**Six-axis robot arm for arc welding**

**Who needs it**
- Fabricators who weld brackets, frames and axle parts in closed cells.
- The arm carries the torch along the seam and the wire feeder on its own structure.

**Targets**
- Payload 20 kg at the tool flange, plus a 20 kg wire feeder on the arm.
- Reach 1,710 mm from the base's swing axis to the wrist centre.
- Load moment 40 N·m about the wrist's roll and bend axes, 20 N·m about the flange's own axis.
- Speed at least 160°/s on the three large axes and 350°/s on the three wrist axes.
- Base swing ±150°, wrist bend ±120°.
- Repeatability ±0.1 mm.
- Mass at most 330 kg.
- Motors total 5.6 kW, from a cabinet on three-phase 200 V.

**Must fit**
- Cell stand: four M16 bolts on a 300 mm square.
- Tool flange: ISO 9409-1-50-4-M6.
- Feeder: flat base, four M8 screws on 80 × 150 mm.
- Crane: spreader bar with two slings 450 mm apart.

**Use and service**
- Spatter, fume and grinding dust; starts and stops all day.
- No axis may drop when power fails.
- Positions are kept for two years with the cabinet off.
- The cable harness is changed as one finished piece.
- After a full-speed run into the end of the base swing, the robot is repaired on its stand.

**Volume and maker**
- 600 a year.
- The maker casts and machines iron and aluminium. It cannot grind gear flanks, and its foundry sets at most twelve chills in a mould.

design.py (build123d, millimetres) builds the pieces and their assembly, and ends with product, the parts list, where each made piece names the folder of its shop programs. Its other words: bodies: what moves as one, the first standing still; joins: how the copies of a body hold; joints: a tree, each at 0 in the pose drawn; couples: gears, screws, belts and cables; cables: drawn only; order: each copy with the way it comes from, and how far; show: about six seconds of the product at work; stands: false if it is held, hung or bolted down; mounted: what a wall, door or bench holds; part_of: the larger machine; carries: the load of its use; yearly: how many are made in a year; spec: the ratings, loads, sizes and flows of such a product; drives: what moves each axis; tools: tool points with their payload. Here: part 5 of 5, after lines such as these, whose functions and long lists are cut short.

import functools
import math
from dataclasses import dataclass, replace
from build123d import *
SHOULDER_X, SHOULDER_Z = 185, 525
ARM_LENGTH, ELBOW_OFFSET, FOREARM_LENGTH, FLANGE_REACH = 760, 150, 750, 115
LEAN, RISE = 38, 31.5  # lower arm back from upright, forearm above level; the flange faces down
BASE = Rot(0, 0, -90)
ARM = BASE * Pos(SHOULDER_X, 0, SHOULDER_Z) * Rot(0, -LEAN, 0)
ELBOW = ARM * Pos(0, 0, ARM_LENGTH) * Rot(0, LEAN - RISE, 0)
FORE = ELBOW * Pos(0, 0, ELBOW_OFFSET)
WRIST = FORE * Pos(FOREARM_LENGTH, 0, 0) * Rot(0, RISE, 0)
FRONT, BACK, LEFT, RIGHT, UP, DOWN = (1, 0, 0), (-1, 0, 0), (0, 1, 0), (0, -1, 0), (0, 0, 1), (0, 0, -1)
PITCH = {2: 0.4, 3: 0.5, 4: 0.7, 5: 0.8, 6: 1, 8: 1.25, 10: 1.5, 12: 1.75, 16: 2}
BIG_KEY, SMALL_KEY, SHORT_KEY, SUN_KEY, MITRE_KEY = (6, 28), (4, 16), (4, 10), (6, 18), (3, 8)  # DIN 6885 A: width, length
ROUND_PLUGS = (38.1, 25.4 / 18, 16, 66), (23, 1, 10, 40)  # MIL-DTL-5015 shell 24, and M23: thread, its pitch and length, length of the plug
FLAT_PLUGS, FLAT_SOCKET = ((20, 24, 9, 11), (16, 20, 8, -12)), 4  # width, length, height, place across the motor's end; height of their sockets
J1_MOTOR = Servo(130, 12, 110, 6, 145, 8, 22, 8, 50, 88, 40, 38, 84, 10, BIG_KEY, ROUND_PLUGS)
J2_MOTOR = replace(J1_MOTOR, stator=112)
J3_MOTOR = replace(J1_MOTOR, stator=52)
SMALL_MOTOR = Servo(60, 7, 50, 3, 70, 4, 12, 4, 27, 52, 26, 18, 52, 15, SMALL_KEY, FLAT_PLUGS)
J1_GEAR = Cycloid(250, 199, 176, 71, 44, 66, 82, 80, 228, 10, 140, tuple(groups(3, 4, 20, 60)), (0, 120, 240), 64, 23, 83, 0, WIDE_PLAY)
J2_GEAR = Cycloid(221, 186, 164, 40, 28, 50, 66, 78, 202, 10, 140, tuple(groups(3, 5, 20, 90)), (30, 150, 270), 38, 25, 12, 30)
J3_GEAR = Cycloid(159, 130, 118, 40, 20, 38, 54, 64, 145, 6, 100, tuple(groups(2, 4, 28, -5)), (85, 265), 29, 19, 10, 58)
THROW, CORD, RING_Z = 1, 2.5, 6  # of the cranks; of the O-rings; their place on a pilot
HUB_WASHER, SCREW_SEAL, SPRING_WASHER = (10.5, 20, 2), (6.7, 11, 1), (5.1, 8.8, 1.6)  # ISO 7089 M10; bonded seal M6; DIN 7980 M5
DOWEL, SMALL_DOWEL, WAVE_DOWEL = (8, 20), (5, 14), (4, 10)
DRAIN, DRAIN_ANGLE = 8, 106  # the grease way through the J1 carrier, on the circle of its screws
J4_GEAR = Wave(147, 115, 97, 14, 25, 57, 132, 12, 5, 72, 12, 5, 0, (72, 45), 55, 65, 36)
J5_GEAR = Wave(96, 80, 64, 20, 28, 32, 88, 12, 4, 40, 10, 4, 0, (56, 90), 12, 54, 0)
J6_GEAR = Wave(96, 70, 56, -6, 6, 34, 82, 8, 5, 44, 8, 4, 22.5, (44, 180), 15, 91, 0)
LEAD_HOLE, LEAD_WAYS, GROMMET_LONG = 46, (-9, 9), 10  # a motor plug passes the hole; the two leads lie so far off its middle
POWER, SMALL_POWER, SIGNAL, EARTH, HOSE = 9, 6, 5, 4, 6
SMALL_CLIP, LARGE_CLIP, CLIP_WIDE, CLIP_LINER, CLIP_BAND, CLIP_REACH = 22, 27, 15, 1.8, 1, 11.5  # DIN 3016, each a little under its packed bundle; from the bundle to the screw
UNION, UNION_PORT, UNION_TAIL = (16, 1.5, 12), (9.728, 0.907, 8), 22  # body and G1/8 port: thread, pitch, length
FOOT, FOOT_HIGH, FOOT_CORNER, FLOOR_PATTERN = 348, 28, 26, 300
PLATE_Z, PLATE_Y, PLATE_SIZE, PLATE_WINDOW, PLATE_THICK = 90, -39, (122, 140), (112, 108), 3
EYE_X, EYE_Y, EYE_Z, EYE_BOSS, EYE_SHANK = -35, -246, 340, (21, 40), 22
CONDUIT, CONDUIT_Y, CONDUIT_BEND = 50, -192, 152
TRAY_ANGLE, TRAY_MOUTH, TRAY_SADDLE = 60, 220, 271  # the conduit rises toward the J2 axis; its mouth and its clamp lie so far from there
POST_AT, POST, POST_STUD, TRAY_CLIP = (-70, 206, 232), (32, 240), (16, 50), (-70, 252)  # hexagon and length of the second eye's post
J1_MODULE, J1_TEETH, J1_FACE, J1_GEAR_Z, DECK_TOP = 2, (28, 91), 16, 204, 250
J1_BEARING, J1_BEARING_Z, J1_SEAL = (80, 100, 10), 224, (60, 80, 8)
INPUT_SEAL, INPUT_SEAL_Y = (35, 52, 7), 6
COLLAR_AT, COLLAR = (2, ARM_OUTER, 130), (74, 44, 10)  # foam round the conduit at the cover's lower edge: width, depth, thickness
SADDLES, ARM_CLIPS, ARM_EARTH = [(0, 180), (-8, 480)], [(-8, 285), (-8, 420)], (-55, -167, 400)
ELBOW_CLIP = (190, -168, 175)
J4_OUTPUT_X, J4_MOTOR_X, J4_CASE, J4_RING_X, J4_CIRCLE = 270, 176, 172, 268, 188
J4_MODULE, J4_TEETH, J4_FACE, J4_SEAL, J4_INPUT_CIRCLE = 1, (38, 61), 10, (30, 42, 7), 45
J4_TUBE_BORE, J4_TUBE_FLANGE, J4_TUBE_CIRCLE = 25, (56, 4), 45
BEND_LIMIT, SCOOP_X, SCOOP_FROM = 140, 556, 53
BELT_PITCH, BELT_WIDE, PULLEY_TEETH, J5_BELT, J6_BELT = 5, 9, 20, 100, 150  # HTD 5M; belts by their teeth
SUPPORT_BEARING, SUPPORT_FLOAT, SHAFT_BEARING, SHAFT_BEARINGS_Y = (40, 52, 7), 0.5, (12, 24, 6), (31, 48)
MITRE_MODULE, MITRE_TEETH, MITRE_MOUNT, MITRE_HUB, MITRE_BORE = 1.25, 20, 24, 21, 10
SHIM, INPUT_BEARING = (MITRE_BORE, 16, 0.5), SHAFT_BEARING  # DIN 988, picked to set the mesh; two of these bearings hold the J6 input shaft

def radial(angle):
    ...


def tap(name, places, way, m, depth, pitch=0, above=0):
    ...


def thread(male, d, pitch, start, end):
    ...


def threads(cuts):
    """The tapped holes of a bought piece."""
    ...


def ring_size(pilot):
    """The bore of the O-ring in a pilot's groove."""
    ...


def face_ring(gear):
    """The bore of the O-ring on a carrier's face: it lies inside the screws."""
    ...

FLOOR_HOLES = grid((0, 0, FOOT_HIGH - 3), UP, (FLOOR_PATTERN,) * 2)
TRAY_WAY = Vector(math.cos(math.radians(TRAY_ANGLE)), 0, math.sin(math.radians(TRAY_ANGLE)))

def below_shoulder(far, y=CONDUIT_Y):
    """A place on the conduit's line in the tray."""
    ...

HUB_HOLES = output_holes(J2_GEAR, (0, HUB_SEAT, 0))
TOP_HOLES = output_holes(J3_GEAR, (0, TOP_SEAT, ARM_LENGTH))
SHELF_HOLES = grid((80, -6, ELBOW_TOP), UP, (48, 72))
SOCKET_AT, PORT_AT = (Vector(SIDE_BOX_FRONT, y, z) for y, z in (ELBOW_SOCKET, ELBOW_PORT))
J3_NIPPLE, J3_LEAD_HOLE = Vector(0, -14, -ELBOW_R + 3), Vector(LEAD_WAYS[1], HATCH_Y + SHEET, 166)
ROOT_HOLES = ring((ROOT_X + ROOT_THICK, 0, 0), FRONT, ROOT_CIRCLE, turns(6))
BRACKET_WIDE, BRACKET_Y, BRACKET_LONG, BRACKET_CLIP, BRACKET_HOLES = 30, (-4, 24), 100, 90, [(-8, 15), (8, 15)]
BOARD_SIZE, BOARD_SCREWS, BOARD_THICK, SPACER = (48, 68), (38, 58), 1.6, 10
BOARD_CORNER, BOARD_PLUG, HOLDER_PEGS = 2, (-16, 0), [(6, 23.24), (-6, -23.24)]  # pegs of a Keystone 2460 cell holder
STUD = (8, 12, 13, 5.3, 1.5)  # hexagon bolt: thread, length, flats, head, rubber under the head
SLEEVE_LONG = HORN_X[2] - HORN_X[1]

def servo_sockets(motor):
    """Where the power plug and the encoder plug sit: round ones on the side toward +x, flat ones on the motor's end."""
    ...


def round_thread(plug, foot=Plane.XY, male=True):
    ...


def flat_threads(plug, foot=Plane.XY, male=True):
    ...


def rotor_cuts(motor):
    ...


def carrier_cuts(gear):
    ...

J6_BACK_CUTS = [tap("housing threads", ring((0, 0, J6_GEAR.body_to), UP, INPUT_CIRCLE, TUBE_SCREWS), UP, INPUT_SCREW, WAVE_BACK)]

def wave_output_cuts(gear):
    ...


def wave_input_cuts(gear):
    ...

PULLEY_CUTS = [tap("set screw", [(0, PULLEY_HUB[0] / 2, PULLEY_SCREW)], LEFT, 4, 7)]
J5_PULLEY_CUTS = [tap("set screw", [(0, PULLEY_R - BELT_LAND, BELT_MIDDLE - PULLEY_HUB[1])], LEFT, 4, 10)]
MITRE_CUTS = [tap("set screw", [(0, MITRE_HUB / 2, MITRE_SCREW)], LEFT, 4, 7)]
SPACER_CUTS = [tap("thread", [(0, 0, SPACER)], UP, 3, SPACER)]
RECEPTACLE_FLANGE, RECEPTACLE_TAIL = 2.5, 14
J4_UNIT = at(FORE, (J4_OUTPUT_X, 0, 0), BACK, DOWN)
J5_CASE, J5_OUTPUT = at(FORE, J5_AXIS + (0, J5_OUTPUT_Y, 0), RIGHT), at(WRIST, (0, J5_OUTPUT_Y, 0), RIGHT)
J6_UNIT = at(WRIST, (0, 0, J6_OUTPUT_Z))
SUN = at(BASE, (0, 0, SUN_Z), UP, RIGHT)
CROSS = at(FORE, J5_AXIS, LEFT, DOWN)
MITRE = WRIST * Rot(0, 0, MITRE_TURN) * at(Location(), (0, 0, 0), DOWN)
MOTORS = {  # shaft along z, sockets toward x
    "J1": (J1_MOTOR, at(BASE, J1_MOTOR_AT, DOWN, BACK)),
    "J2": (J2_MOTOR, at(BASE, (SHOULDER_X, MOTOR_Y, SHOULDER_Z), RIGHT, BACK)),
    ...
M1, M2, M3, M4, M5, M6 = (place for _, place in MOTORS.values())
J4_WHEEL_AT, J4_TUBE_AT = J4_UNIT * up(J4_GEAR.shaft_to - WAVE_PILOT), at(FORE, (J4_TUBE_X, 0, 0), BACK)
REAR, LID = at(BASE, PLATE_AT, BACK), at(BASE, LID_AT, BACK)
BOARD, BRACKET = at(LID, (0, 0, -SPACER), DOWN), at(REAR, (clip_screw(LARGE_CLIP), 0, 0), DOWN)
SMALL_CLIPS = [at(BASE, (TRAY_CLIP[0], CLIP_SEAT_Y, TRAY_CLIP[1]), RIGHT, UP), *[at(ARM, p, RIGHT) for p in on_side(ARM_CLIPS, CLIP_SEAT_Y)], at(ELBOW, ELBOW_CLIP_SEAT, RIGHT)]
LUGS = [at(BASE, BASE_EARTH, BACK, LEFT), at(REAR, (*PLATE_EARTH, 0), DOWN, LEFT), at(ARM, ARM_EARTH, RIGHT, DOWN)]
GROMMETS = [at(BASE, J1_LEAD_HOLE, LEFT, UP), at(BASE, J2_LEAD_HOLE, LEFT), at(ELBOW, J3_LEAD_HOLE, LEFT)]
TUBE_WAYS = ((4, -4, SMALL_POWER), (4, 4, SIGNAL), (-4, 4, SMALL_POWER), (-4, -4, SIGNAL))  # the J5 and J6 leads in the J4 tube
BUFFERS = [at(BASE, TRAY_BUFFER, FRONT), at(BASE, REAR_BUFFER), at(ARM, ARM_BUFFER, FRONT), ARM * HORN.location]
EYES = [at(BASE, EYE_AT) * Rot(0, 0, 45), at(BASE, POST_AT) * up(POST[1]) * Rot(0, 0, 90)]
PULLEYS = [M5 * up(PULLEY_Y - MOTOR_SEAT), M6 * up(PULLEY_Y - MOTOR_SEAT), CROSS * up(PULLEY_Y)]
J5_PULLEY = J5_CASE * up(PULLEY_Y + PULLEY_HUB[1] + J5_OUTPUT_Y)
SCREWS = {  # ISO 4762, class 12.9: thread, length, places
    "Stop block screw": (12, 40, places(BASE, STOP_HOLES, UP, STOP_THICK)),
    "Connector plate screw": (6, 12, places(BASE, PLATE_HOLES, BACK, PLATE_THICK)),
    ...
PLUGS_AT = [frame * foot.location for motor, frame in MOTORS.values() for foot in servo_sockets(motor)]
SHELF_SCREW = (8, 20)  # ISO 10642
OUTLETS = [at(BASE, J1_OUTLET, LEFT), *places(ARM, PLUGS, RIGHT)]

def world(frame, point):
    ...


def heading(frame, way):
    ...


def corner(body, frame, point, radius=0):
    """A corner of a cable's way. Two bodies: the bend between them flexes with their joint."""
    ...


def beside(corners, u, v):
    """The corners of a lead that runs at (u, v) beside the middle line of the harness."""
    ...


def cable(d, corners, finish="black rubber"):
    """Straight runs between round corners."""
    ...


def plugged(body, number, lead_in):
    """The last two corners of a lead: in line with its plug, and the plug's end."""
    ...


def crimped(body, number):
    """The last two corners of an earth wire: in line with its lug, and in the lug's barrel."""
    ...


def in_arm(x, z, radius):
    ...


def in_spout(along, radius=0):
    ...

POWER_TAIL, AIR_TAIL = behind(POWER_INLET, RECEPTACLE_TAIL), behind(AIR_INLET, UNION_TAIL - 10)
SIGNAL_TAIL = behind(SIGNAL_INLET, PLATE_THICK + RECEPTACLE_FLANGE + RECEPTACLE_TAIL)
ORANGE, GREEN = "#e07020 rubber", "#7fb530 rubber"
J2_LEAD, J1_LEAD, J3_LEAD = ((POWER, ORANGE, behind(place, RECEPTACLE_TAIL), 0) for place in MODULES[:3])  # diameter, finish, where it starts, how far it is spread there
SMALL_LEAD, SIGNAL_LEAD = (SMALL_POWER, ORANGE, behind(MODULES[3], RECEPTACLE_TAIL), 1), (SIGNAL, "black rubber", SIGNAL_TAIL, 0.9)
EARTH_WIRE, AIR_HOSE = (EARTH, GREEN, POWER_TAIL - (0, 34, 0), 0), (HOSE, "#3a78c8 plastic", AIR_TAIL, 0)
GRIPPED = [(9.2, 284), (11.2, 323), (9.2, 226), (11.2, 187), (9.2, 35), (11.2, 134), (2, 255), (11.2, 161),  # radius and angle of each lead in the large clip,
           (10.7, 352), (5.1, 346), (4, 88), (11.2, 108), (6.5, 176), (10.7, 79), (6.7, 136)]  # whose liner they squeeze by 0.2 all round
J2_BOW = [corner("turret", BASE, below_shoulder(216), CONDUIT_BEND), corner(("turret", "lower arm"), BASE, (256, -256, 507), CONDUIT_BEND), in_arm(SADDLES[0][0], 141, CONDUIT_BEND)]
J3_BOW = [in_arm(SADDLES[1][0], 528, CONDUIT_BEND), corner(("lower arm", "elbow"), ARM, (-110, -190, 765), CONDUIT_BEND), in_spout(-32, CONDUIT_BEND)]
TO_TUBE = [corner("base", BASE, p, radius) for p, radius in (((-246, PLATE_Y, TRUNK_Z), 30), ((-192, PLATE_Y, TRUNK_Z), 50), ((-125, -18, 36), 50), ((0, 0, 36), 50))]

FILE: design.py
TO_ARM = [*TO_TUBE, *[corner("turret", BASE, p, 46) for p in ((0, 0, 306), (-146, -34, 282), (-146, CONDUIT_Y, TRAY_CLIP[1]), below_shoulder((SHOULDER_Z - TRAY_CLIP[1]) / TRAY_WAY.Z))],
          *J2_BOW, in_arm(SADDLES[0][0], 212, 100), in_arm(ARM_CLIPS[0][0], 260, 100), in_arm(ARM_CLIPS[0][0], 305, 0)]
TO_BOX = [*TO_ARM, *J3_BOW, in_spout(48, 30), *[corner("elbow", ELBOW, (*ELBOW_CLIP[:2], z), 30) for z in (140, 228)]]
TRUNK = [*TO_BOX, *[corner("elbow", ELBOW, p, 30) for p in ((152, -100, 196), (148, -34, 134))]]
LOOP = Vector(20, -42, -22)  # from the J4 axis to where the J5 and J6 leads turn round in the elbow


def through(body, number, way, before, after):
    """Two corners in line with a grommet's way."""
    return [corner(body, GROMMETS[number], (LEAD_WAYS[way], 0, z)) for z in (-before, after)]


def to_wrist(k, *rest):
    """Back through the elbow, round a loop and along the axis through the J4 tube: the 0.65 m between the elbow's clip and the grommet take the twist, 280 degrees a metre."""
    y, z, _ = TUBE_WAYS[k]
    loop = [corner("elbow", FORE, p) for p in (LOOP + (0, -y, z), (LOOP.X, y, z))]
    return loop + [corner("forearm", FORE, p) for p in ((J4_OUTPUT_X, y, z), (310, y, z), *rest)]


BRANCHES = [  # kind, radius and angle of its place in the bundle, how far it follows the trunk, its own way from there
    (J1_LEAD, (15.4, 287), TO_TUBE, [corner("turret", BASE, (14, 4, 335)), corner("turret", BASE, (-90, -14, 296)), *through("turret", 0, 0, 60, 67), *plugged("turret", 0, 34)]),
    (SIGNAL_LEAD, (13.4, 316), TO_TUBE, [corner("turret", BASE, (9, 9, 322)), *through("turret", 0, 1, 44, 55), *plugged("turret", 1, 70)]),
    (J2_LEAD, (15.4, 253), TO_TUBE, [corner("turret", BASE, (15, -5, 330)), *through("turret", 1, 0, 116, 44), corner("turret", BASE, (28, 150, 446)), *plugged("turret", 2, 34)]),
    (SIGNAL_LEAD, (13.4, 224), TO_TUBE, [corner("turret", BASE, (9, -12, 345)), *through("turret", 1, 1, 130, 56), corner("turret", BASE, (66, 189, 455)), *plugged("turret", 3, 36)]),
    (J3_LEAD, (6.4, 0), TRUNK, [through("elbow", 2, 0, 84, 0)[0], *plugged("elbow", 4, J3_LEAD_HOLE.Z - J3_MOTOR.square / 2 - ROUND_PLUGS[0][3])]),
    (SIGNAL_LEAD, (8.4, 137), TRUNK, [*through("elbow", 2, 1, 76, 78.5), *plugged("elbow", 5, 20)]),
    (SMALL_LEAD, (7.9, 246), TRUNK, [corner("elbow", ELBOW, (104, -16, 160)), *plugged("elbow", 6, 24)]),
    (SIGNAL_LEAD, (8.4, 171), TRUNK, [corner("elbow", ELBOW, (104, -30, 156)), *plugged("elbow", 7, 24)]),
    (SMALL_LEAD, (7.9, 296), TRUNK, [*to_wrist(0, (375, 10, -38), (470, 10, -38), (508, 10, -11)), *plugged("forearm", 8, 30)]),
    (SIGNAL_LEAD, (2.7, 268), TRUNK, [*to_wrist(1, (375, 10, 38), (470, 10, 38), (508, 10, 12)), *plugged("forearm", 9, 32)]),
    (SMALL_LEAD, (2.9, 103), TRUNK, [*to_wrist(2, (384, -8, 11)), *plugged("forearm", 10, 29)]),
    (SIGNAL_LEAD, (8.4, 102), TRUNK, [*to_wrist(3, (384, -8, -12)), *plugged("forearm", 11, 31)]),
    (SIGNAL_LEAD, (8.4, 207), TO_BOX, [corner("elbow", ELBOW, p) for p in (SOCKET_AT - (44, 0, 0), SOCKET_AT - (RECEPTACLE_TAIL - PLATE_THICK, 0, 0))]),
    (AIR_HOSE, (7.9, 62), TO_BOX, [corner("elbow", ELBOW, p) for p in (PORT_AT - (66, 0, 0), PORT_AT - (UNION_TAIL - 10, 0, 0))]),
    (EARTH_WIRE, (4.2, 190), TO_ARM, crimped("lower arm", 2)),
]


def lead(gripped, kind, place, trunk, rest):
    """From its inlet through the large clip and along the trunk, then to its plug; the hose goes round the harness bracket."""
    (d, finish, tail, spread), (clipped, (u, v)) = kind, [tuple(Vector(radial(angle)) * radius)[:2] for radius, angle in (gripped, place)]
    start = ((0, 0, 0), (26, 0, 0), (28, -42, -28)) if kind == AIR_HOSE else [(x, spread * u, spread * v) for x in (0, 20)]
    return cable(d, [corner("base", BASE, tail + p) for p in start] + beside(TRUNK, *clipped)[:2] + beside(TRUNK, u, v)[2:len(trunk)] + rest, finish)


CONDUITS = [cable(CONDUIT, way, "#2a282c plastic") for way in ([corner("turret", BASE, below_shoulder(TRAY_SADDLE + 15)), *J2_BOW, in_arm(SADDLES[0][0], SADDLES[0][1] + 15, 0)],
                                                               [in_arm(SADDLES[1][0], SADDLES[1][1] - 15, 0), *J3_BOW, in_spout(22)])]
BONDS = [cable(EARTH, [corner("base", BASE, POWER_TAIL + p) for p in way] + crimped("base", k), GREEN)
         for k, way in enumerate((((0, -10, -15),), ((0, 7, 10), (22, 7, 10), (22, 7, 37))))]
BATTERY_LEAD = cable(3, [corner("base", BOARD, (*BOARD_PLUG, z)) for z in (8, 44)] + [corner("base", BASE, SIGNAL_TAIL + (x, 11, 0)) for x in (40, 0)], "red rubber")


# ================================================================ product
PAINTED, BLACK, OLIVE, STEEL, ZINC = "#dde8cf paint", "#29262b paint", "#5b5f45 paint", "bright steel", "zinc steel"
YELLOW_ZINC = "#d9a441 paint"
MADE = {  # material, finish
    "Base": ("cast iron", PAINTED), "Turret": ("ductile iron", PAINTED), "Tray cover": ("ductile iron", PAINTED),
    **dict.fromkeys(["Lower arm", "Elbow housing", "Elbow cover", "Forearm", "Forearm cover", "Wrist body"], ("aluminium A356", PAINTED)),  # aged to T6 before they are milled
    **dict.fromkeys(["J4 gear case", "Roll drum"], ("aluminium 6061-T6", PAINTED)),
    **dict.fromkeys(["Arm cover", "Duct cover", "Connector plate", "Battery lid", "Motor hatch", "Socket plate"], ("steel DC01", PAINTED)),
    "Lifting plate": ("steel DC01", "#f2c21a paint"),
    "Feeder shelf": ("mild steel S235", PAINTED), **dict.fromkeys(["Motor plate", "Clamp ring"], ("mild steel S235", ZINC)),
    "Conduit clamp": ("steel DC01", BLACK), **dict.fromkeys(["Harness bracket", "Pinion washer"], ("steel DC01", ZINC)),
    **dict.fromkeys(["J1 pinion", "J1 wheel", "J4 pinion", "J4 wheel"], ("alloy steel 42CrMo4", STEEL)),
    **dict.fromkeys(["J1 tube", "J4 tube", "Cross shaft", "Shaft housing"], ("steel C45", STEEL)),
    "Stop block": ("mild steel S235", "blackened steel"), "Tool flange": ("steel C45", "blackened steel"), "Lifting post": ("steel C45", ZINC),
    **dict.fromkeys(["Tray buffer", "Rear buffer", "Arm buffer", "Stop buffer"], ("TPU", "#e3ad55 plastic")),
    "Battery board": ("FR4", "green plastic"), "Input housing": ("steel C45", STEEL), "Conduit collar": ("foam", "black rubber"),
}
COUNTS = {**{name: len(where) for name, (_, _, where) in SCREWS.items()},
          **{f"J{k} crank": len(gear.cranks) for k, gear in enumerate((J1_GEAR, J2_GEAR, J3_GEAR), 1)}, **{f"J{k} main bearing": 2 for k in (1, 2, 3)},
          "Spacer": 4, "Bracket nut": 2, "Lifting eye": 2, "Arm buffer": 2, "Floor bolt": 4, "Large inlet module": 3, "Input bearing inner ring": 2, "Input bearing outer ring": 2,
          "Shelf screw": len(SHELF_HOLES), "J2 hub washer": len(HUB_HOLES), "J3 hub washer": len(TOP_HOLES)}


def bought(name, grams, finish=STEEL, material="steel", holes=(), **more):
    return {"bought": name, "material": material, "finish": finish, "grams": grams, **({"threads": list(holes)} if holes else {}), **more}


def stud_thread(d, pitch, length):
    return [thread(True, d, pitch, (0, 0, 0), (0, 0, -length))]


def servo_pieces(prefix, motor, kilowatts, amperes, stator, rotor, brake, encoder, option=""):
    rated, top = (3000, 6000) if motor == SMALL_MOTOR else (2000, 5000)
    name = f"AC servo motor 200 V {kilowatts} kW {amperes} A, rated at {rated} rpm and wound for {top}, flange {motor.square}, with 24 V brake{option} and absolute encoder"
    sockets = list(zip(motor.plugs, servo_sockets(motor)))
    power, signal = [round_thread(*s) for s in sockets] if motor.plugs == ROUND_PLUGS else ([], [t for s in sockets for t in flat_threads(*s, male=False)])
    return {f"{prefix} stator": bought(name, stator, BLACK), f"{prefix} rotor": bought(name, rotor, holes=threads(rotor_cuts(motor))),
            f"{prefix} brake": bought(name, brake, BLACK, holes=power), f"{prefix} encoder": bought(name, encoder, BLACK, "aluminium", signal)}


def o_ring_piece(bore):
    return {"bought": f"ORING {bore}x{CORD}"}


def clip_pieces(prefix, d, band, liner):
    name = f"rubber-lined clamp DIN 3016-1 for {d} mm, band {CLIP_WIDE} wide, M6"
    return {f"{prefix} clip band": bought(name, band, ZINC), f"{prefix} clip liner": bought(name, liner, "black rubber", "rubber")}


def cycloid_pieces(axis, gear, name, input_name, case, carrier, bearing, disc_, crank, input_):
    name = f"cycloidal reducer, {name}"
    return {f"{axis} reducer case": bought(name, case), f"{axis} carrier": bought(name, carrier, holes=threads(carrier_cuts(gear))), f"{axis} main bearing": bought(name, bearing),
            f"{axis} first disc": bought(name, disc_), f"{axis} second disc": bought(name, disc_), f"{axis} crank": bought(name, crank), f"{axis} {input_name}": bought(name, input_),
            f"{axis} case ring": o_ring_piece(ring_size(gear.pilot))}


def wave_pieces(axis, gear, name, case, output, generator, rings=()):
    name = f"strain wave reducer with crossed roller bearing, {name}"
    return {f"{axis} circular spline": bought(name, case, BLACK, holes=threads(J6_BACK_CUTS) * (gear == J6_GEAR)),
            f"{axis} flexspline": bought(name, output, holes=threads(wave_output_cuts(gear))),
            f"{axis} wave generator": bought(name, generator, holes=threads(wave_input_cuts(gear))),
            **{f"{axis} {part}": bought(name, grams) for part, grams in rings}}


def bearing_pieces(prefix, number, size, inner, outer):
    name = f"ball bearing {number}-2RS, {size[0]} x {size[1]} x {size[2]}"
    return {f"{prefix} inner ring": bought(name, inner), f"{prefix} outer ring": bought(name, outer)}


def seal_piece(size, grams):
    return bought(f"rotary shaft seal {size[0]} x {size[1]} x {size[2]}, type A, nbr", grams, "black rubber", "rubber")


def key_piece(key, grams):
    return bought(f"round-ended shaft key {key[0]} x {key[0]} x {key[1]}", grams)


def pin_piece(size, grams):
    return bought("diamond locating pin {} x {}, hardened and ground, shank p6, head f7".format(*size), grams)


def belt_piece(teeth, grams):
    return bought(f"timing belt round-tooth {BELT_PITCH} mm, {BELT_WIDE} wide, endless, {teeth * BELT_PITCH} long, {teeth} teeth", grams, "black rubber", "rubber", flexible=True)


def copies(*names):
    """A name with its number is that copy; without one, all copies of the piece."""
    return [c for name in names for c in ([name] if name[-1].isdigit() else [f"{name}-{k + 1}" for k in range(COUNTS.get(name, 1))])]


def numbered(numbers, *names):
    return [f"{name}-{k}" for name in names for k in numbers]


def inside_of(axis):
    return [f"{axis} {part}" for part in ("carrier", "main bearing", "first disc", "second disc", "crank")]


def fixed_of(axis):
    """Stator, brake and encoder of an axis, and its two plugs."""
    k = int(axis[1])
    parts = [f"{axis} {part}-1" if k < 4 else f"Wrist {part}-{k - 3}" for part in ("stator", "brake", "encoder")]
    return parts + [f"Large {use} plug-{k}" if k < 4 else f"Small {use} plug-{k - 3}" for use in ("power", "encoder")]


def rotor_of(axis):
    """The rotor of an axis, and its key."""
    k = int(axis[1])
    return [f"{axis} rotor-1", f"Large key-{k}"] if k < 4 else [f"Wrist rotor-{k - 3}", f"Small key-{k - 3}"]

def hinge(name, on, moves, frame, point, way, *limits):
    return {"name": name, "type": "hinge", "on": on, "moves": moves, "at": list(world(frame, point)), "axis": list(heading(frame, way)), **({"range": list(limits)} if limits else {})}


def geared(follows, drive, ratio, *between, **more):
    return {"follows": follows, "drive": drive, "ratio": ratio, "between": copies(*between), **more}


def drive(axis, rated, peak, speed, **more):
    return {"joint": axis, "by": [fixed_of(axis)[0], rotor_of(axis)[0]], "rated": rated, "peak": peak, "speed": speed, "brake": True, **more}


def put(frame, way, travel, *names):
    return {"put": [n for name in names for n in ([name] if name[0] == "@" else copies(name))], "from": list(heading(frame, way)), "travel": travel}


def fasten(name, more=2):
    _, length, where = SCREWS[name]
    return put(where[0], UP, length + more, name)


def group(name, first, *steps):
    return {"group": name, "steps": [{"put": copies(*first)}, *steps]}


def motor_group(axis, *steps):
    rotor, key = rotor_of(axis)
    return group(f"{axis} motor", [*fixed_of(axis)[:3], rotor], put(MOTORS[axis][1], FRONT, 10, key), *steps)


def plug_step(axis):
    """The leads are plugged in once their motor is in place."""
    return put(PLUGS_AT[2 * int(axis[1]) - 2], UP, 22, *fixed_of(axis)[3:])


def stretched(name):
    return {"put": copies(name), "in_place": "opened"}


def looped(name):
    return {"put": copies(name), "in_place": "wound"}


def reducer_group(axis, *steps, also=()):
    return group(f"{axis} reducer", [f"{axis} reducer case", *inside_of(axis), *also], stretched(f"{axis} case ring"), *steps)


def buffer_steps(name, k):
    return group(f"buffer {k}", [f"Buffer stud-{k}"], put(BUFFERS[k - 1], UP, 15, name)), put(BUFFERS[k - 1], UP, 15, f"@buffer {k}")


def outlet_steps(k):
    return put(OUTLETS[k - 1], UP, 5, f"Plug washer-{k}"), put(OUTLETS[k - 1], UP, 15, f"Grease plug-{k}")


def earth_steps(lug, screw):
    return put(LUGS[lug - 1], UP, 10, f"Earth lug-{lug}"), put(LUGS[lug - 1], UP, 10, f"Earth washer-{screw}"), put(LUGS[lug - 1], UP, 14, f"Earth screw-{screw}")


def pulley_steps(k):
    return put(PULLEYS[k - 1], UP, 25, f"Pulley-{k}"), put(PULLEYS[k - 1], LEFT, 10, f"Pulley set screw-{k}")


def mitre_steps(k, frame):
    return put(frame, DOWN, 15, f"Mitre shim-{k}"), put(frame, FRONT, 10, f"Mitre key-{k}"), put(frame, DOWN, 15, f"Mitre gear-{k}"), put(frame, LEFT, 10, f"Mitre set screw-{k}")


ORIGIN, SMALL_CLIP_PARTS = (0, 0, 0), ("Small clip band", "Small clip liner", "Small clip screw")
MITRE_PARTS = ("Mitre gear", "Mitre set screw", "Mitre key", "Mitre shim")
J4_RINGS, J5_RINGS = ([f"{where} bearing {which} ring" for where in ("pilot", far) for which in ("inner", "outer")] for far in ("back", "nose"))
INLET = "heavy-duty modular connector, bulkhead housing 16B, coded, earth 6 mm2; three modules of 3 x 50 A and 4 x 10 A, one of 17 x 10 A"
PULLEY = f"timing pulley HTD 5M, {PULLEY_TEETH} teeth, {BELT_WIDE} mm belt, bore 12, keyway"
J1_REDUCER = "hollow, size 120, 36.75 to 1, with centre gear and its 6814 bearing"
STRAIGHT = 90 + RISE
product = {
    "name": "Six-axis arc welding robot, 20 kg",
    "yearly": 600,
    "pieces": {
        **{name: {"folder": name.lower().replace(" ", "_"), "material": material, "finish": finish} for name, (material, finish) in MADE.items()},
        **{name: {"bought": f"ISO4762 M{m}x{length}", "finish": YELLOW_ZINC if name == "Socket screw" else "blackened steel"} for name, (m, length, _) in SCREWS.items()},
        **servo_pieces("J1", J1_MOTOR, 1.5, 11, 5000, 2000, 1900, 400, ", shaft oil seal"),  # its shaft stands in the grease room
        **servo_pieces("J2", J2_MOTOR, 2.2, 18, 6200, 2500, 1900, 400),
        **servo_pieces("J3", J3_MOTOR, 1.0, 8, 3500, 1400, 1900, 400),
        **servo_pieces("Wrist", SMALL_MOTOR, 0.3, 2.3, 700, 300, 400, 100),
        **cycloid_pieces("J1", J1_GEAR, J1_REDUCER, "sun gear", 6800, 7200, 500, 1800, 220, 700),
        **{f"Sun bearing {which} ring": bought(f"cycloidal reducer, {J1_REDUCER}", grams) for which, grams in (("inner", 48), ("outer", 86))},
        **cycloid_pieces("J2", J2_GEAR, "size 125, 145 to 1, with input gear", "input gear", 4400, 6200, 250, 1050, 240, 360),
        **cycloid_pieces("J3", J3_GEAR, "size 42, 141 to 1, with input gear", "input gear", 1700, 3000, 110, 450, 130, 270),
        **wave_pieces("J4", J4_GEAR, "size 32, 50 to 1, with hollow input shaft on a 6811 and a 6809", 1900, 1250, 500, zip(J4_RINGS, (15, 25, 31, 52))),
        **wave_pieces("J5", J5_GEAR, "size 25, 80 to 1, with input shaft on a 6001 and a 6901", 660, 380, 225, zip(J5_RINGS, (4, 7, 7, 14))),
        **wave_pieces("J6", J6_GEAR, "high torque, size 20, 50 to 1", 680, 310, 210),
        **bearing_pieces("Wheel bearing", 6816, J1_BEARING, 55, 95),
        **bearing_pieces("Support bearing", 6808, SUPPORT_BEARING, 12, 21),
        "Shaft bearing inner ring": {"bought": "BEARING 6901"}, "Shaft bearing outer ring": {"bought": "BEARING 6901"},
        "Input bearing inner ring": {"bought": "BEARING 6901"}, "Input bearing outer ring": {"bought": "BEARING 6901"},
        "Drain ring": o_ring_piece(DRAIN), "J1 tube ring": o_ring_piece(ring_size(J1_GEAR.bore)), "J1 motor ring": o_ring_piece(J1_MOTOR.pilot),
        "J2 carrier ring": o_ring_piece(face_ring(J2_GEAR)), "J3 carrier ring": o_ring_piece(face_ring(J3_GEAR)),
        "J1 seal": seal_piece(J1_SEAL, 26), "Input seal": seal_piece(INPUT_SEAL, 12), "J4 seal": seal_piece(J4_SEAL, 7),
        "Large key": key_piece(BIG_KEY, 8), "Small key": key_piece(SMALL_KEY, 2), "Short key": key_piece(SHORT_KEY, 1),
        "Sun gear key": key_piece(SUN_KEY, 5), "Mitre key": key_piece(MITRE_KEY, 0.5),
        "J5 belt": belt_piece(J5_BELT, 15), "J6 belt": belt_piece(J6_BELT, 23),
        "Pulley": bought(PULLEY, 25, "aluminium", "aluminium", threads(PULLEY_CUTS)), "J5 pulley": bought(f"{PULLEY}, without hub", 20, "aluminium", "aluminium", threads(J5_PULLEY_CUTS)),
        "Mitre gear": bought(f"hardened mitre gear, module {MITRE_MODULE}, {MITRE_TEETH} teeth, bore {MITRE_BORE}, keyway", 30, holes=threads(MITRE_CUTS)),
        "Mitre shim": bought("shim ring {} x {} x {}, steel, DIN 988".format(*SHIM), 0.5),
        "Screw seal": bought("bonded seal M6, {} x {} x {}, nitrile, 400 bar".format(*SCREW_SEAL), 0.4, ZINC),
        "Earth washer": bought("spring lock washer DIN 7980 M5, {} x {} x {}".format(*SPRING_WASHER), 0.5, ZINC, "spring steel"),
        **dict.fromkeys(["J2 hub washer", "J3 hub washer"], {"bought": "ISO7089 M10", "finish": "blackened steel"}),  # 300 HV; they keep the aluminium under 220 MPa
        "Shelf screw": {"bought": "ISO10642 M{}x{}".format(*SHELF_SCREW), "finish": "blackened steel"}, "Post stud": {"bought": "ROD M{}x{}".format(*POST_STUD)},
        **dict.fromkeys(["Pulley set screw", "J5 pulley set screw", "Mitre set screw"], {"bought": "ISO4026 M4x5"}), "Pinion set screw": {"bought": "ISO4026 M4x6"},
        "Carrier dowel": pin_piece(DOWEL, 6), "Root dowel": {"bought": f"ISO2338 {SMALL_DOWEL[0]}x{SMALL_DOWEL[1]}"},
        "Output dowel": pin_piece(WAVE_DOWEL, 0.8), "Buffer stud": {"bought": f"ISO4017 M{STUD[0]}x{STUD[1]}"},
        "Circlip": bought("circlip for a 12 mm shaft, 1 thick", 0.5, "blackened steel", "spring steel"),
        "Large power plug": bought("keyed circular plug MIL-DTL-5015, 24-10: 7 contacts of 46 A, 500 V", 170, BLACK, "aluminium", round_thread(ROUND_PLUGS[0], male=False)),
        "Large encoder plug": bought("keyed circular signal plug M23, 12 poles, 160 V 7 A", 90, ZINC, "zinc", round_thread(ROUND_PLUGS[1], male=False)),
        "Small power plug": bought("keyed angled motor plug, 6 poles, 250 V 9 A, two captive screws M2", 9, "black plastic", "PBT-GF30", flat_threads(FLAT_PLUGS[0])),
        "Small encoder plug": bought("keyed angled encoder plug, 9 poles, 50 V 1 A, two captive screws M2", 6, "black plastic", "PBT-GF30", flat_threads(FLAT_PLUGS[1])),
        "Power inlet": bought(INLET, 270, "#8c9094 paint", "aluminium"),
        **dict.fromkeys(["Large inlet module", "Small inlet module"], bought(INLET, 18, "grey plastic", "PC")),
        "Signal inlet": bought("circular box receptacle MIL-DTL-26482, 20-41: 41 contacts of 7.5 A, keyed", 42, OLIVE, "aluminium"),
        "Torch socket": bought("circular box receptacle MIL-DTL-26482, 16-8, keyed, with cap", 35, BLACK, "aluminium"),
        "Air union": bought("push-in bulkhead union, 6 mm tube to G1/8, body M16x1.5, 10 bar", 28, "chrome", "brass",
                            threads([tap("port", [(0, 0, 6)], UP, UNION_PORT[0], UNION_PORT[2], UNION_PORT[1])]) + stud_thread(*UNION)),
        "Union nut": bought("thin panel nut M16x1.5, hexagon 19, 2.8 thick, brass", 3, "chrome", "brass", threads([tap("thread", [(0, 0, 2.8)], UP, UNION[0], 2.8, UNION[1])])),
        **clip_pieces("Large", LARGE_CLIP, 16, 3.5), **clip_pieces("Small", SMALL_CLIP, 14, 3),
        "Lead grommet": bought(f"split cable grommet, two ways, for a {LEAD_HOLE} mm hole, nbr", 25, "black rubber", "rubber"),
        "Tube grommet": bought(f"split cable grommet, four ways, for a {J4_TUBE_BORE} mm hole, nbr", 6, "black rubber", "rubber"),
        "Tube bush": bought(f"split open grommet for a {J4_TUBE_BORE} mm hole, nbr", 4, "black rubber", "rubber"),
        "Earth lug": bought("bare ring terminal 4 mm2, M5", 1.5, "tin", "copper"),
        "Earth nut": {"bought": "ISO7040 M5"}, "Bracket nut": {"bought": "ISO7040 M5"}, "Clip nut": {"bought": "ISO7040 M6"},
        "Spacer": bought(f"hexagon standoff M3 x {SPACER}, female both ends", 1.6, "brass", "brass", threads(SPACER_CUTS)),
        "Floor bolt": bought("floor bolt M16, socket head, class 12.9, yellow zinc", 90, YELLOW_ZINC, holes=stud_thread(16, PITCH[16], FLOOR_HOLES[0].Z), hosted=True),
        "Lifting eye": bought("lifting eye JIS B 1168, thread M12, 220 kg, yellow zinc", 125, YELLOW_ZINC, holes=stud_thread(12, PITCH[12], EYE_SHANK)),
        "Grease nipple": bought("straight cone-head grease nipple M6", 3, ZINC, holes=stud_thread(6, 1, 5.5)),
        "Grease plug": bought("screw plug DIN908 M12x1.5, steel, hexagon socket 6", 13, PAINTED, holes=stud_thread(12, 1.5, 12)),
        "Plug washer": bought("flat sealing ring DIN 7603 12 x 15.5 x 1.5, copper, for M12", 1, "copper", "copper"),
    },
    "bodies": {
        "base": copies("Base"),
        "turret": copies("Turret", "J1 reducer case", "J1 case ring", "J1 case screw", "Wheel bearing outer ring", "J1 seal", *fixed_of("J1"), "J1 motor screw", "J1 motor ring",
                         *numbered((1, 2), "Grease nipple", "Buffer stud", "Lead grommet", "Clamp screw"), *numbered((1,), "Conduit clamp", *SMALL_CLIP_PARTS),
                         "Duct cover", "Duct cover screw", "Tray cover", "Tray cover screw", "Tray lifting screw", "Lifting plate", "Lifting plate screw", "Lifting eye", "Lifting post", "Post stud", "Tray buffer", "Rear buffer",
                         "J2 reducer case", "J2 case ring", "J2 case screw", "Input seal-1", *fixed_of("J2"), "J2 motor screw"),
        "J1 wheel": copies("J1 sun gear", "Sun gear key", "J1 wheel", "Wheel bearing inner ring", "Sun bearing inner ring"),
        "J1 rotor": copies(*rotor_of("J1"), "J1 pinion", "Pinion washer", "J1 pinion screw"),
        "J2 rotor": copies(*rotor_of("J2"), "J2 input gear", "Screw seal-1", "J2 input screw"),
        "lower arm": copies("Lower arm", *inside_of("J2"), *inside_of("J3"), "J2 carrier ring", "J3 carrier ring", "Carrier dowel-2", "Carrier dowel-3", "J2 hub screw", "J3 hub screw",
                            "J2 hub washer", "J3 hub washer", *numbered((2, 3), "Plug washer", "Grease plug", "Conduit clamp", *SMALL_CLIP_PARTS), "Earth lug-3", "Earth washer-2", "Earth screw-2",
                            *numbered(range(3, 7), "Clamp screw"), "Arm cover", "Conduit collar", "Arm cover screw", "Arm buffer", "Buffer stud-3", "Buffer stud-4"),
        "elbow": copies("Elbow housing", "J3 reducer case", "J3 case ring", "J3 case screw", "Input seal-2", *fixed_of("J3"), "J3 motor screw", "Grease nipple-3", "Elbow cover", "Elbow cover screw",
                        "Feeder shelf", "Shelf screw", "Socket plate", "Socket plate screw", "Torch socket", "Socket screw", "Air union-2", "Motor hatch", "Hatch screw", "Lead grommet-3", *numbered((4,), *SMALL_CLIP_PARTS),
                        "J4 gear case", "J4 rim screw", "J4 seal", "J4 circular spline", "J4 back bearing outer ring", "J4 case screw", *fixed_of("J4"), "J4 motor screw"),
        "J3 rotor": copies(*rotor_of("J3"), "J3 input gear", "Screw seal-2", "J3 input screw"),
        "J4 wheel": copies("J4 wave generator", "J4 pilot bearing inner ring", "J4 back bearing inner ring", "J4 wheel", "J4 wheel screw"),
        "J4 rotor": copies(*rotor_of("J4"), "J4 pinion", "Pinion set screw"),
        "forearm": copies("Forearm", "J4 flexspline", "J4 pilot bearing outer ring", "Roll drum", "J4 output screw", "J4 tube", "J4 tube screw", "Tube grommet", "Tube bush", "Output dowel-1", "Root dowel", "Root screw",
                          *fixed_of("J5"), *fixed_of("J6"), "Motor plate-1", "Motor plate-2",
                          "J5 motor screw", "J5 plate screw", "J6 motor screw", "J6 plate screw", "J5 belt", "J6 belt", "Forearm cover-1", "Forearm cover-2", "Right cover screw", "Left cover screw",
                          "J5 circular spline", "J5 nose bearing outer ring", "J5 case screw", "Shaft housing", "Housing screw", "Support bearing inner ring", "Shaft bearing outer ring-1", "Shaft bearing outer ring-2"),
        "J5 input": copies("J5 wave generator", "J5 pilot bearing inner ring", "J5 nose bearing inner ring", "Short key", "J5 pulley", "J5 pulley set screw"),
        "J5 rotor": copies(*rotor_of("J5"), "Pulley-1", "Pulley set screw-1"),
        "J6 rotor": copies(*rotor_of("J6"), "Pulley-2", "Pulley set screw-2"),
        "wrist": copies("Wrist body", "J5 flexspline", "J5 pilot bearing outer ring", "Output dowel-2", "Clamp ring", "J5 output screw", "Support bearing outer ring",
                        "Input housing", "Input housing screw", "Input bearing outer ring", "J6 circular spline", "J6 case screw"),
        "cross shaft": copies("Cross shaft", "Shaft bearing inner ring-1", "Shaft bearing inner ring-2", "Circlip", "Small key-4", "Pulley-3", "Pulley set screw-3", *numbered((1,), *MITRE_PARTS)),
        "J6 input": copies("J6 wave generator", "Input bearing inner ring", *numbered((2,), *MITRE_PARTS)),
        "flange": copies("J6 flexspline", "Output dowel-3", "Tool flange", "Tool flange screw"),
    },
    "joins": [*[[a, b, "press"] for a, b in (
        ("J1 seal-1", "Turret-1"), ("Input seal-1", "Turret-1"), ("Input seal-2", "Elbow housing-1"), ("J4 seal-1", "J4 gear case-1"),
        ("Wheel bearing inner ring-1", "J1 sun gear-1"), ("Support bearing inner ring-1", "Shaft housing-1"),
        *[(f"Input bearing outer ring-{k}", "Input housing-1") for k in (1, 2)],
        ("Stop buffer-1", "Stop block-1"), ("Tube bush-1", "J4 tube-1"), *zip(numbered((1, 2, 3), "Output dowel"), copies("Roll drum", "Wrist body", "Tool flange")),
        ("Lead grommet-1", "Turret-1"), ("Lead grommet-2", "Turret-1"), ("Lead grommet-3", "Motor hatch-1"), ("Tube grommet-1", "J4 tube-1"),
        *[(f"Shaft bearing inner ring-{k}", "Cross shaft-1") for k in (1, 2)],
        *zip(numbered((1, 2, 3), "Carrier dowel"), copies("Base", "Lower arm", "Lower arm")),
        ("Root dowel-1", "Roll drum-1"))],  # this dowel is m6 in H7, and shut in by blind holes
        *[[pad, f"Buffer stud-{k}", "overmould"] for k, pad in enumerate(copies("Tray buffer", "Rear buffer", "Arm buffer"), 1)], ["Circlip-1", "Cross shaft-1", "snap"],
        # The J6 input bearings slide onto their shaft with anaerobic retaining compound, so that no press loads the flexspline; a shoulder and the mitre gear hold them endwise.
        *[[f"Input bearing inner ring-{k}", "J6 wave generator-1", "glue"] for k in (1, 2)],
        ["Conduit collar-1", "Arm cover-1", "glue"]],
    "joints": [
        hinge("J1", "base", "turret", BASE, ORIGIN, UP, -170, 170),
        hinge("J2", "turret", "lower arm", ARM, ORIGIN, LEFT, LEAN - 100, LEAN + 155),
        hinge("J3", "lower arm", "elbow", ELBOW, ORIGIN, RIGHT, LEAN - RISE - 80, LEAN - RISE + 160),
        hinge("J4", "elbow", "forearm", FORE, (J4_OUTPUT_X, 0, 0), FRONT, -180, 180),
        hinge("J5", "forearm", "wrist", WRIST, ORIGIN, RIGHT, STRAIGHT - BEND_LIMIT, STRAIGHT + BEND_LIMIT),
        hinge("J6", "wrist", "flange", J6_UNIT, ORIGIN, DOWN, -360, 360),
        hinge("J1 wheel", "turret", "J1 wheel", SUN, ORIGIN, UP), hinge("J1 rotor", "turret", "J1 rotor", M1, ORIGIN, DOWN),
        hinge("J2 rotor", "turret", "J2 rotor", M2, ORIGIN, DOWN), hinge("J3 rotor", "elbow", "J3 rotor", M3, ORIGIN, UP),
        hinge("J4 wheel", "elbow", "J4 wheel", J4_WHEEL_AT, ORIGIN, DOWN), hinge("J4 rotor", "elbow", "J4 rotor", M4, ORIGIN, UP),
        hinge("J5 input", "forearm", "J5 input", J5_CASE, ORIGIN, UP), hinge("J5 rotor", "forearm", "J5 rotor", M5, ORIGIN, UP),
        hinge("J6 input", "wrist", "J6 input", J6_UNIT, ORIGIN, DOWN), hinge("cross shaft", "wrist", "cross shaft", CROSS, (0, 0, MITRE_MOUNT), UP),
        hinge("J6 rotor", "forearm", "J6 rotor", M6, ORIGIN, UP),
    ],
    "couples": [
        geared("J1 wheel", "J1", -36.75, "J1 sun gear", "J1 crank-1", unit=True), geared("J1 rotor", "J1 wheel", -J1_TEETH[1] / J1_TEETH[0], "J1 pinion", "J1 wheel"),
        geared("J2 rotor", "J2", 145, "J2 input gear", "J2 crank-1", unit=True), geared("J3 rotor", "J3", -141, "J3 input gear", "J3 crank-1", unit=True),
        geared("J4 wheel", "J4", -50, "J4 wave generator", "J4 flexspline", unit=True), geared("J4 rotor", "J4 wheel", -J4_TEETH[1] / J4_TEETH[0], "J4 pinion", "J4 wheel"),
        geared("J5 input", "J5", -80, "J5 wave generator", "J5 flexspline", unit=True), {"follows": "J5 rotor", "drive": "J5 input", "between": ["Pulley-1", "J5 pulley-1"], "belt": "J5 belt-1"},
        geared("J6 input", "J6", -50, "J6 wave generator", "J6 flexspline", unit=True), geared("cross shaft", "J6 input", -1, "Mitre gear-1", "Mitre gear-2"),
        {"follows": "J6 rotor", "drive": "cross shaft", "between": ["Pulley-2", "Pulley-3"], "belt": "J6 belt-1"},
    ],
    # Each torque is the lesser of the motor's, times ratio and efficiency, and the reducer's own rating.
    # J1's main bearings allow a tilt of 3920 N m; J2's peak and the shoulder's offset bring 3300.
    # J2 holds 1150 N m at full reach with payload and feeder: 7.9 of its motor's 10.5 N m, as the reducer's friction helps at rest, and its brake holds 16.
    # Each nipple of J1 to J3 has its outlet on the reducer's other side; the J4 gears and the mitre gears are packed with stiff grease for life.
    "drives": [drive("J1", 670, 2000, 195), drive("J2", 1225, 3000, 190), drive("J3", 410, 1030, 180),
               drive("J4", 52, 157, 400), drive("J5", 52, 137, 400), drive("J6", 31, 73, 600, **{"with": "J5"})],
    "tools": [{"on": "Tool flange-1", "at": list(world(WRIST, (0, 0, -FLANGE_REACH))), "payload_kg": 20}],
    # The cabinet (three-phase 200 V, 5.6 kW, left out) holds the six servo stages, the 24 V supply and the two-channel stop circuit;
    # a stop button opens the contactor ahead of the servo stages and the brake relays, so that all six brakes close.
    # Each brake has its own relay, its own pair of cores and its own hold-to-release button, so one axis is freed at a time.
    # Each servo stage limits its motor's current and trips on overload.
    # Power inlet: 18 phases of 200 V from the servo stages, six brake pairs of 24 V, and earth on the frame's 6 mm2 contact.
    #   One lead a motor, with three phases, earth and the brake pair.
    #   J1, J2, J3: 4 x 2.5 mm2, ETFE, 11, 18 and 8 A rated and 32, 45 and 24 A peak, on a module each with contacts of 50 A, and plugs of 46 A; brake 0.8 A each.
    #     They give 7.2, 10.5 and 4.8 N m, and at their axes' top speeds, 3880, 4590 and 4230 rpm, a back EMF of 154, 162 and 153 V of the 200.
    #   J4, J5, J6: 4 x 0.5 mm2, 2.3 A rated, 7 A peak, on the fourth module's contacts of 10 A and plugs of 9 A; 134 V at 5350 rpm; brake 0.3 A each.
    #   Earth wires of 4 mm2 go to the base, the connector plate and the lower arm; the other links are earthed by their motors' flanges.
    # Signal inlet: 5 V, 1.2 A from the encoder inputs, one shielded lead an encoder (supply, data and battery pairs), and one lead, 24 V 0.5 A,
    #   to the torch socket for the shock sensor. While the cabinet is off the battery board gives the encoders 3.6 V, 90 uA: three years a cell.
    # A 6 mm hose joins the two air unions, for blowing out the torch.
    # The finished harness is laid in from the open tray, arm and elbow, and its base end goes down the J1 tube, so no conduit or motor plug has to pass there:
    #   first the signal inlet (49 over its corners, in the bore of 53), then one module after another. They are fixed to the plate from behind, and come off so.
    # The torch socket stays on its lead: once the elbow's cover is off, it slides out of its notch on its plate.
    # Earth cores end in the frame's screw terminals and battery cores in the board's plug; each lead is drawn from its insert's back
    "cables": [*CONDUITS, *[lead(gripped, *branch) for gripped, branch in zip(GRIPPED, BRANCHES)], *BONDS, BATTERY_LEAD],
    # Each dowel is pressed into its bare link, against an anvil and to a depth stop, so that no force passes a reducer's bearings.
    "order": [
        {"put": ["Base-1"]}, put(BASE, UP, 15, "Carrier dowel-1"), put(BASE, UP, 10, "Drain ring"), *outlet_steps(1),
        reducer_group("J1", put(SUN, FRONT, 10, "Sun gear key"), put(SUN, UP, 35, "J1 wheel"), put(SUN, UP, 15, "Wheel bearing inner ring", "Wheel bearing outer ring"),
                      also=["J1 sun gear", "Sun bearing inner ring", "Sun bearing outer ring"]),
        group("turret", ["Turret"], put(BASE, DOWN, 90, "J1 seal"), put(BASE, DOWN, 80, "@J1 reducer"), fasten("J1 case screw")),
        put(BASE, UP, 90, "@turret"), fasten("J1 carrier screw"), group("J1 tube", ["J1 tube"], stretched("J1 tube ring")), put(BASE, DOWN, 260, "@J1 tube"), fasten("J1 tube screw"),
        motor_group("J1", put(M1, UP, 10, "J1 motor ring"), put(M1, UP, 50, "J1 pinion"), put(M1, UP, 10, "Pinion washer"), fasten("J1 pinion screw")), put(M1, DOWN, 70, "@J1 motor"), fasten("J1 motor screw"),
        put(BASE, LEFT, 20, "Input seal-1"), reducer_group("J2"), put(BASE, RIGHT, 75, "@J2 reducer"), fasten("J2 case screw"),
        motor_group("J2", put(M2, UP, 50, "J2 input gear"), put(M2, UP, 10, "Screw seal-1"), fasten("J2 input screw")), put(M2, DOWN, 115, "@J2 motor"), fasten("J2 motor screw"),
        put(BASE, LEFT, 12, "Grease nipple-1", "Grease nipple-2"), *buffer_steps("Tray buffer", 1), *buffer_steps("Rear buffer", 2),
        group("lower arm", ["Lower arm"], put(ARM, LEFT, 15, "Carrier dowel-2", "Carrier dowel-3"), put(ARM, LEFT, 15, "J2 carrier ring", "J3 carrier ring"), *buffer_steps("Arm buffer-1", 3), *buffer_steps("Arm buffer-2", 4)),
        put(ARM, RIGHT, 30, "@lower arm"), put(ARM, RIGHT, 20, "J2 hub washer"), fasten("J2 hub screw"),
        reducer_group("J3"), motor_group("J3", put(M3, UP, 50, "J3 input gear"), put(M3, UP, 10, "Screw seal-2"), fasten("J3 input screw")),
        group("elbow", ["Elbow housing"], put(ELBOW, LEFT, 20, "Input seal-2"), put(ELBOW, RIGHT, 65, "@J3 reducer"), fasten("J3 case screw"), put(M3, DOWN, 100, "@J3 motor"), fasten("J3 motor screw"),
              put(ELBOW, DOWN, 12, "Grease nipple-3"), put(ELBOW, UP, 10, "Feeder shelf"), put(ELBOW, UP, SHELF_SCREW[1] + 2, "Shelf screw"), put(ELBOW, FRONT, 20, "Air union-2")),
        put(ARM, LEFT, 130, "@elbow"), put(ARM, RIGHT, 30, "J3 hub washer"), fasten("J3 hub screw"), *outlet_steps(2), *outlet_steps(3),
        group("J4 reducer", ["J4 circular spline", "J4 flexspline", "J4 wave generator", *[f"J4 {part}" for part in J4_RINGS]], put(J4_UNIT, UP, 10, "J4 wheel"), fasten("J4 wheel screw")),
        motor_group("J4", put(M4, UP, 28, "J4 pinion"), put(M4, LEFT, 10, "Pinion set screw")),
        group("J4 cartridge", ["J4 gear case"], put(FORE, FRONT, 90, "J4 seal"), put(FORE, FRONT, 80, "@J4 reducer"), fasten("J4 case screw"), put(M4, DOWN, 32, "@J4 motor"), fasten("J4 motor screw")),
        put(FORE, FRONT, 180, "@J4 cartridge"), fasten("J4 rim screw"),
        group("roll drum", ["Roll drum"], put(FORE, BACK, 10, "Output dowel-1"), put(FORE, FRONT, 12, "Root dowel")),
        put(FORE, FRONT, 10, "@roll drum"), fasten("J4 output screw"), put(FORE, FRONT, 155, "J4 tube"), fasten("J4 tube screw"), put(FORE, FRONT, 12, "Tube grommet"), put(FORE, BACK, GROMMET_LONG + 2, "Tube bush"),
        group("J5 reducer", ["J5 circular spline", "J5 flexspline", "J5 wave generator", *[f"J5 {part}" for part in J5_RINGS]],
              put(J5_CASE, FRONT, 10, "Short key"), put(J5_PULLEY, UP, 20, "J5 pulley"), put(J5_PULLEY, LEFT, 15, "J5 pulley set screw")),
        group("shaft and bearing", ["Cross shaft"], put(CROSS, UP, 60, "Shaft bearing inner ring-1", "Shaft bearing outer ring-1")),
        group("cross shaft", ["Shaft housing"], put(CROSS, DOWN, 60, "@shaft and bearing"), put(CROSS, UP, 34, "Shaft bearing inner ring-2", "Shaft bearing outer ring-2"),
              put(CROSS, UP, 26, "Circlip"), put(CROSS, DOWN, 30, "Support bearing inner ring", "Support bearing outer ring"),
              *mitre_steps(1, CROSS), put(CROSS, FRONT, 10, "Small key-4"), *pulley_steps(3)),
        group("input housing", ["Input housing"], *[put(WRIST, way, 12, *numbered((k,), "Input bearing inner ring", "Input bearing outer ring")) for k, way in ((1, DOWN), (2, UP))]),
        group("J6 reducer", ["J6 circular spline", "J6 flexspline", "J6 wave generator"],
              put(WRIST, UP, 65, "@input housing"), fasten("Input housing screw"), *mitre_steps(2, MITRE)),
        motor_group("J5", put(M5, UP, 30, "Motor plate-1"), fasten("J5 motor screw"), *pulley_steps(1)),
        motor_group("J6", put(M6, UP, 30, "Motor plate-2"), fasten("J6 motor screw"), *pulley_steps(2)),
        group("tool flange", ["Tool flange"], put(WRIST, UP, 10, "Output dowel-3")),
        group("wrist", ["Wrist body"], put(WRIST, RIGHT, 10, "Output dowel-2"), put(FORE, UP, 130, "Forearm"), put(FORE, RIGHT, 42, "@J5 reducer"), fasten("J5 case screw"), put(FORE, LEFT, 85, "Clamp ring"), fasten("J5 output screw"),
              put(FORE, LEFT, 56, "@cross shaft"), fasten("Housing screw"), put(WRIST, DOWN, 95, "@J6 reducer"), fasten("J6 case screw"), put(WRIST, DOWN, 15, "@tool flange"), fasten("Tool flange screw")),
        put(FORE, FRONT, 15, "@wrist"),
        *[{"put": [copy], "path": [list(heading(FORE, (24, 0, 0))), list(heading(FORE, (0, p.Y, p.Z)))]} for copy, p in zip(copies("Root screw"), ROOT_HOLES)],
        put(M5, UP, 120, "@J5 motor"), plug_step("J5"), looped("J5 belt"), fasten("J5 plate screw"),
        put(M6, UP, 120, "@J6 motor"), plug_step("J6"), looped("J6 belt"), fasten("J6 plate screw"),
        *[{"put": [copy], "path": [list(heading(ELBOW, move)) for move in ((-12, 0, 0), (0, 0, -30), (0, 80, 0))]} for copy in fixed_of("J4")[3:]],  # through the hatch
        put(FORE, RIGHT, 30, "Forearm cover-1"), fasten("Right cover screw"), put(FORE, LEFT, 30, "Forearm cover-2"), fasten("Left cover screw"),
        *[put(SMALL_CLIPS[k - 1], UP, 55, *numbered((k,), *SMALL_CLIP_PARTS[:2])) for k in (1, 2, 3, 4)], fasten("Small clip screw"), *earth_steps(3, 2),
        put(ARM, RIGHT, 60, *numbered((1, 2, 3), "Conduit clamp")), fasten("Clamp screw"),
        group("arm cover", ["Arm cover"], put(ARM, LEFT, 10, "Conduit collar")), put(ARM, RIGHT, COLLAR[1] + 5, "@arm cover"), fasten("Arm cover screw"),
        put(ELBOW, LEFT, 10, "Motor hatch"), fasten("Hatch screw"), *[put(place, UP, GROMMET_LONG + 2, f"Lead grommet-{k}") for k, place in enumerate(GROMMETS, 1)],
        *[plug_step(axis) for axis in ("J1", "J2", "J3")], put(BASE, UP, 30, "Post stud"), put(BASE, UP, 30, "Lifting post"),
        group("torch socket", ["Socket plate"], put(ELBOW, FRONT, 20, "Torch socket"), fasten("Socket screw")), put(ELBOW, RIGHT, 60, "@torch socket"), fasten("Socket plate screw"),
        put(ELBOW, RIGHT, 10, "Elbow cover"), fasten("Elbow cover screw"), put(BASE, UP, 10, "Duct cover"), fasten("Duct cover screw"),
        put(BASE, RIGHT, 10, "Tray cover"), fasten("Tray cover screw"), fasten("Tray lifting screw"), put(BASE, RIGHT, 10, "Lifting plate"), fasten("Lifting plate screw"), put(BASE, UP, 25, "Lifting eye"),
        group("connector plate", ["Connector plate"], put(REAR, UP, 25, "Power inlet"), fasten("Power inlet screw"),
              *[put(REAR, DOWN, 40, module) for module in copies("Large inlet module", "Small inlet module")],
              put(REAR, UP, 25, "Air union-1"), put(REAR, DOWN, 22, "Union nut"), put(REAR, DOWN, 25, "Signal inlet"), fasten("Inlet screw"),
              fasten("Earth stud"), put(REAR, DOWN, 12, "Earth lug-2"), put(REAR, DOWN, 12, "Earth nut"),
              put(REAR, DOWN, 15, "Harness bracket"), fasten("Bracket screw"), put(REAR, DOWN, 10, "Bracket nut"),
              put(BASE, DOWN, 10, "Large clip band", "Large clip liner"), fasten("Large clip screw"), put(BASE, UP, 10, "Clip nut")),
        *earth_steps(1, 1), put(BASE, BACK, BRACKET_LONG + 10, "@connector plate"), fasten("Connector plate screw"),
        group("battery lid", ["Battery lid"], put(LID, DOWN, 10, "Spacer"), fasten("Spacer screw"), put(LID, DOWN, 10, "Battery board"), fasten("Board screw")),
        put(BASE, BACK, 35, "@battery lid"), fasten("Lid screw"),
        group("stop", ["Stop block"], put(BASE, FRONT, SLEEVE_LONG + 2, "Stop buffer")),

        {"put": ["@stop"], "path": [list(heading(BASE, move)) for move in ((-SLEEVE_LONG - 1, 0, 0), (0, 0, 30))]}, fasten("Stop block screw"),
        *[{"put": [copy], "path": [[0, 0, FOOT_HIGH + 4], list(heading(BASE, (p.X / 4, p.Y / 4, 0)))]} for copy, p in zip(copies("Floor bolt"), FLOOR_HOLES)],
    ],
    "show": [
        {"move": {"J1": -45, "J2": 62, "J3": 8, "J4": -50, "J5": 50, "J6": -90}, "seconds": 1.4},
        {"move": {"J1": -40, "J2": 84, "J3": 16, "J4": -35, "J5": 70, "J6": -180}, "seconds": 0.7},
        {"move": {"J1": 40, "J2": 84, "J3": 16, "J4": 35, "J5": 70, "J6": 180}, "seconds": 2.2, "steady": True},
        {"move": {"J1": 45, "J2": 50, "J3": 25, "J4": 120, "J5": 150, "J6": 90}, "seconds": 0.8},
        {"move": dict.fromkeys(MOTORS, 0), "seconds": 1.2},
    ],
    "carries": [{"on": ["Tool flange-1"], "newtons": 200}, {"on": ["Feeder shelf-1"], "newtons": 200}],
    # The robot is craned folded, J2 right back and J3 closed, from a spreader bar; its centre of gravity then hangs 100 under the line between the two eyes.
    "spec": {"grams": 297000, "volts": 200, "watts": 5600, "mates": [["Tool flange-1", "PCD 50"], ["Base-1", "holes 300"]],
             "loads": [{"on": eye, "newtons": 1600, "way": list(UP), "at": list(world(place, (0, 0, 41)))} for eye, place in zip(copies("Lifting eye"), EYES)]},  # the robot hangs on two slings
    "stands": False, "mounted": ["Base-1"],
    "part_of": "arc welding cell",  # the cell has the cabinet, the torch, and the stand into which the floor bolts go
}
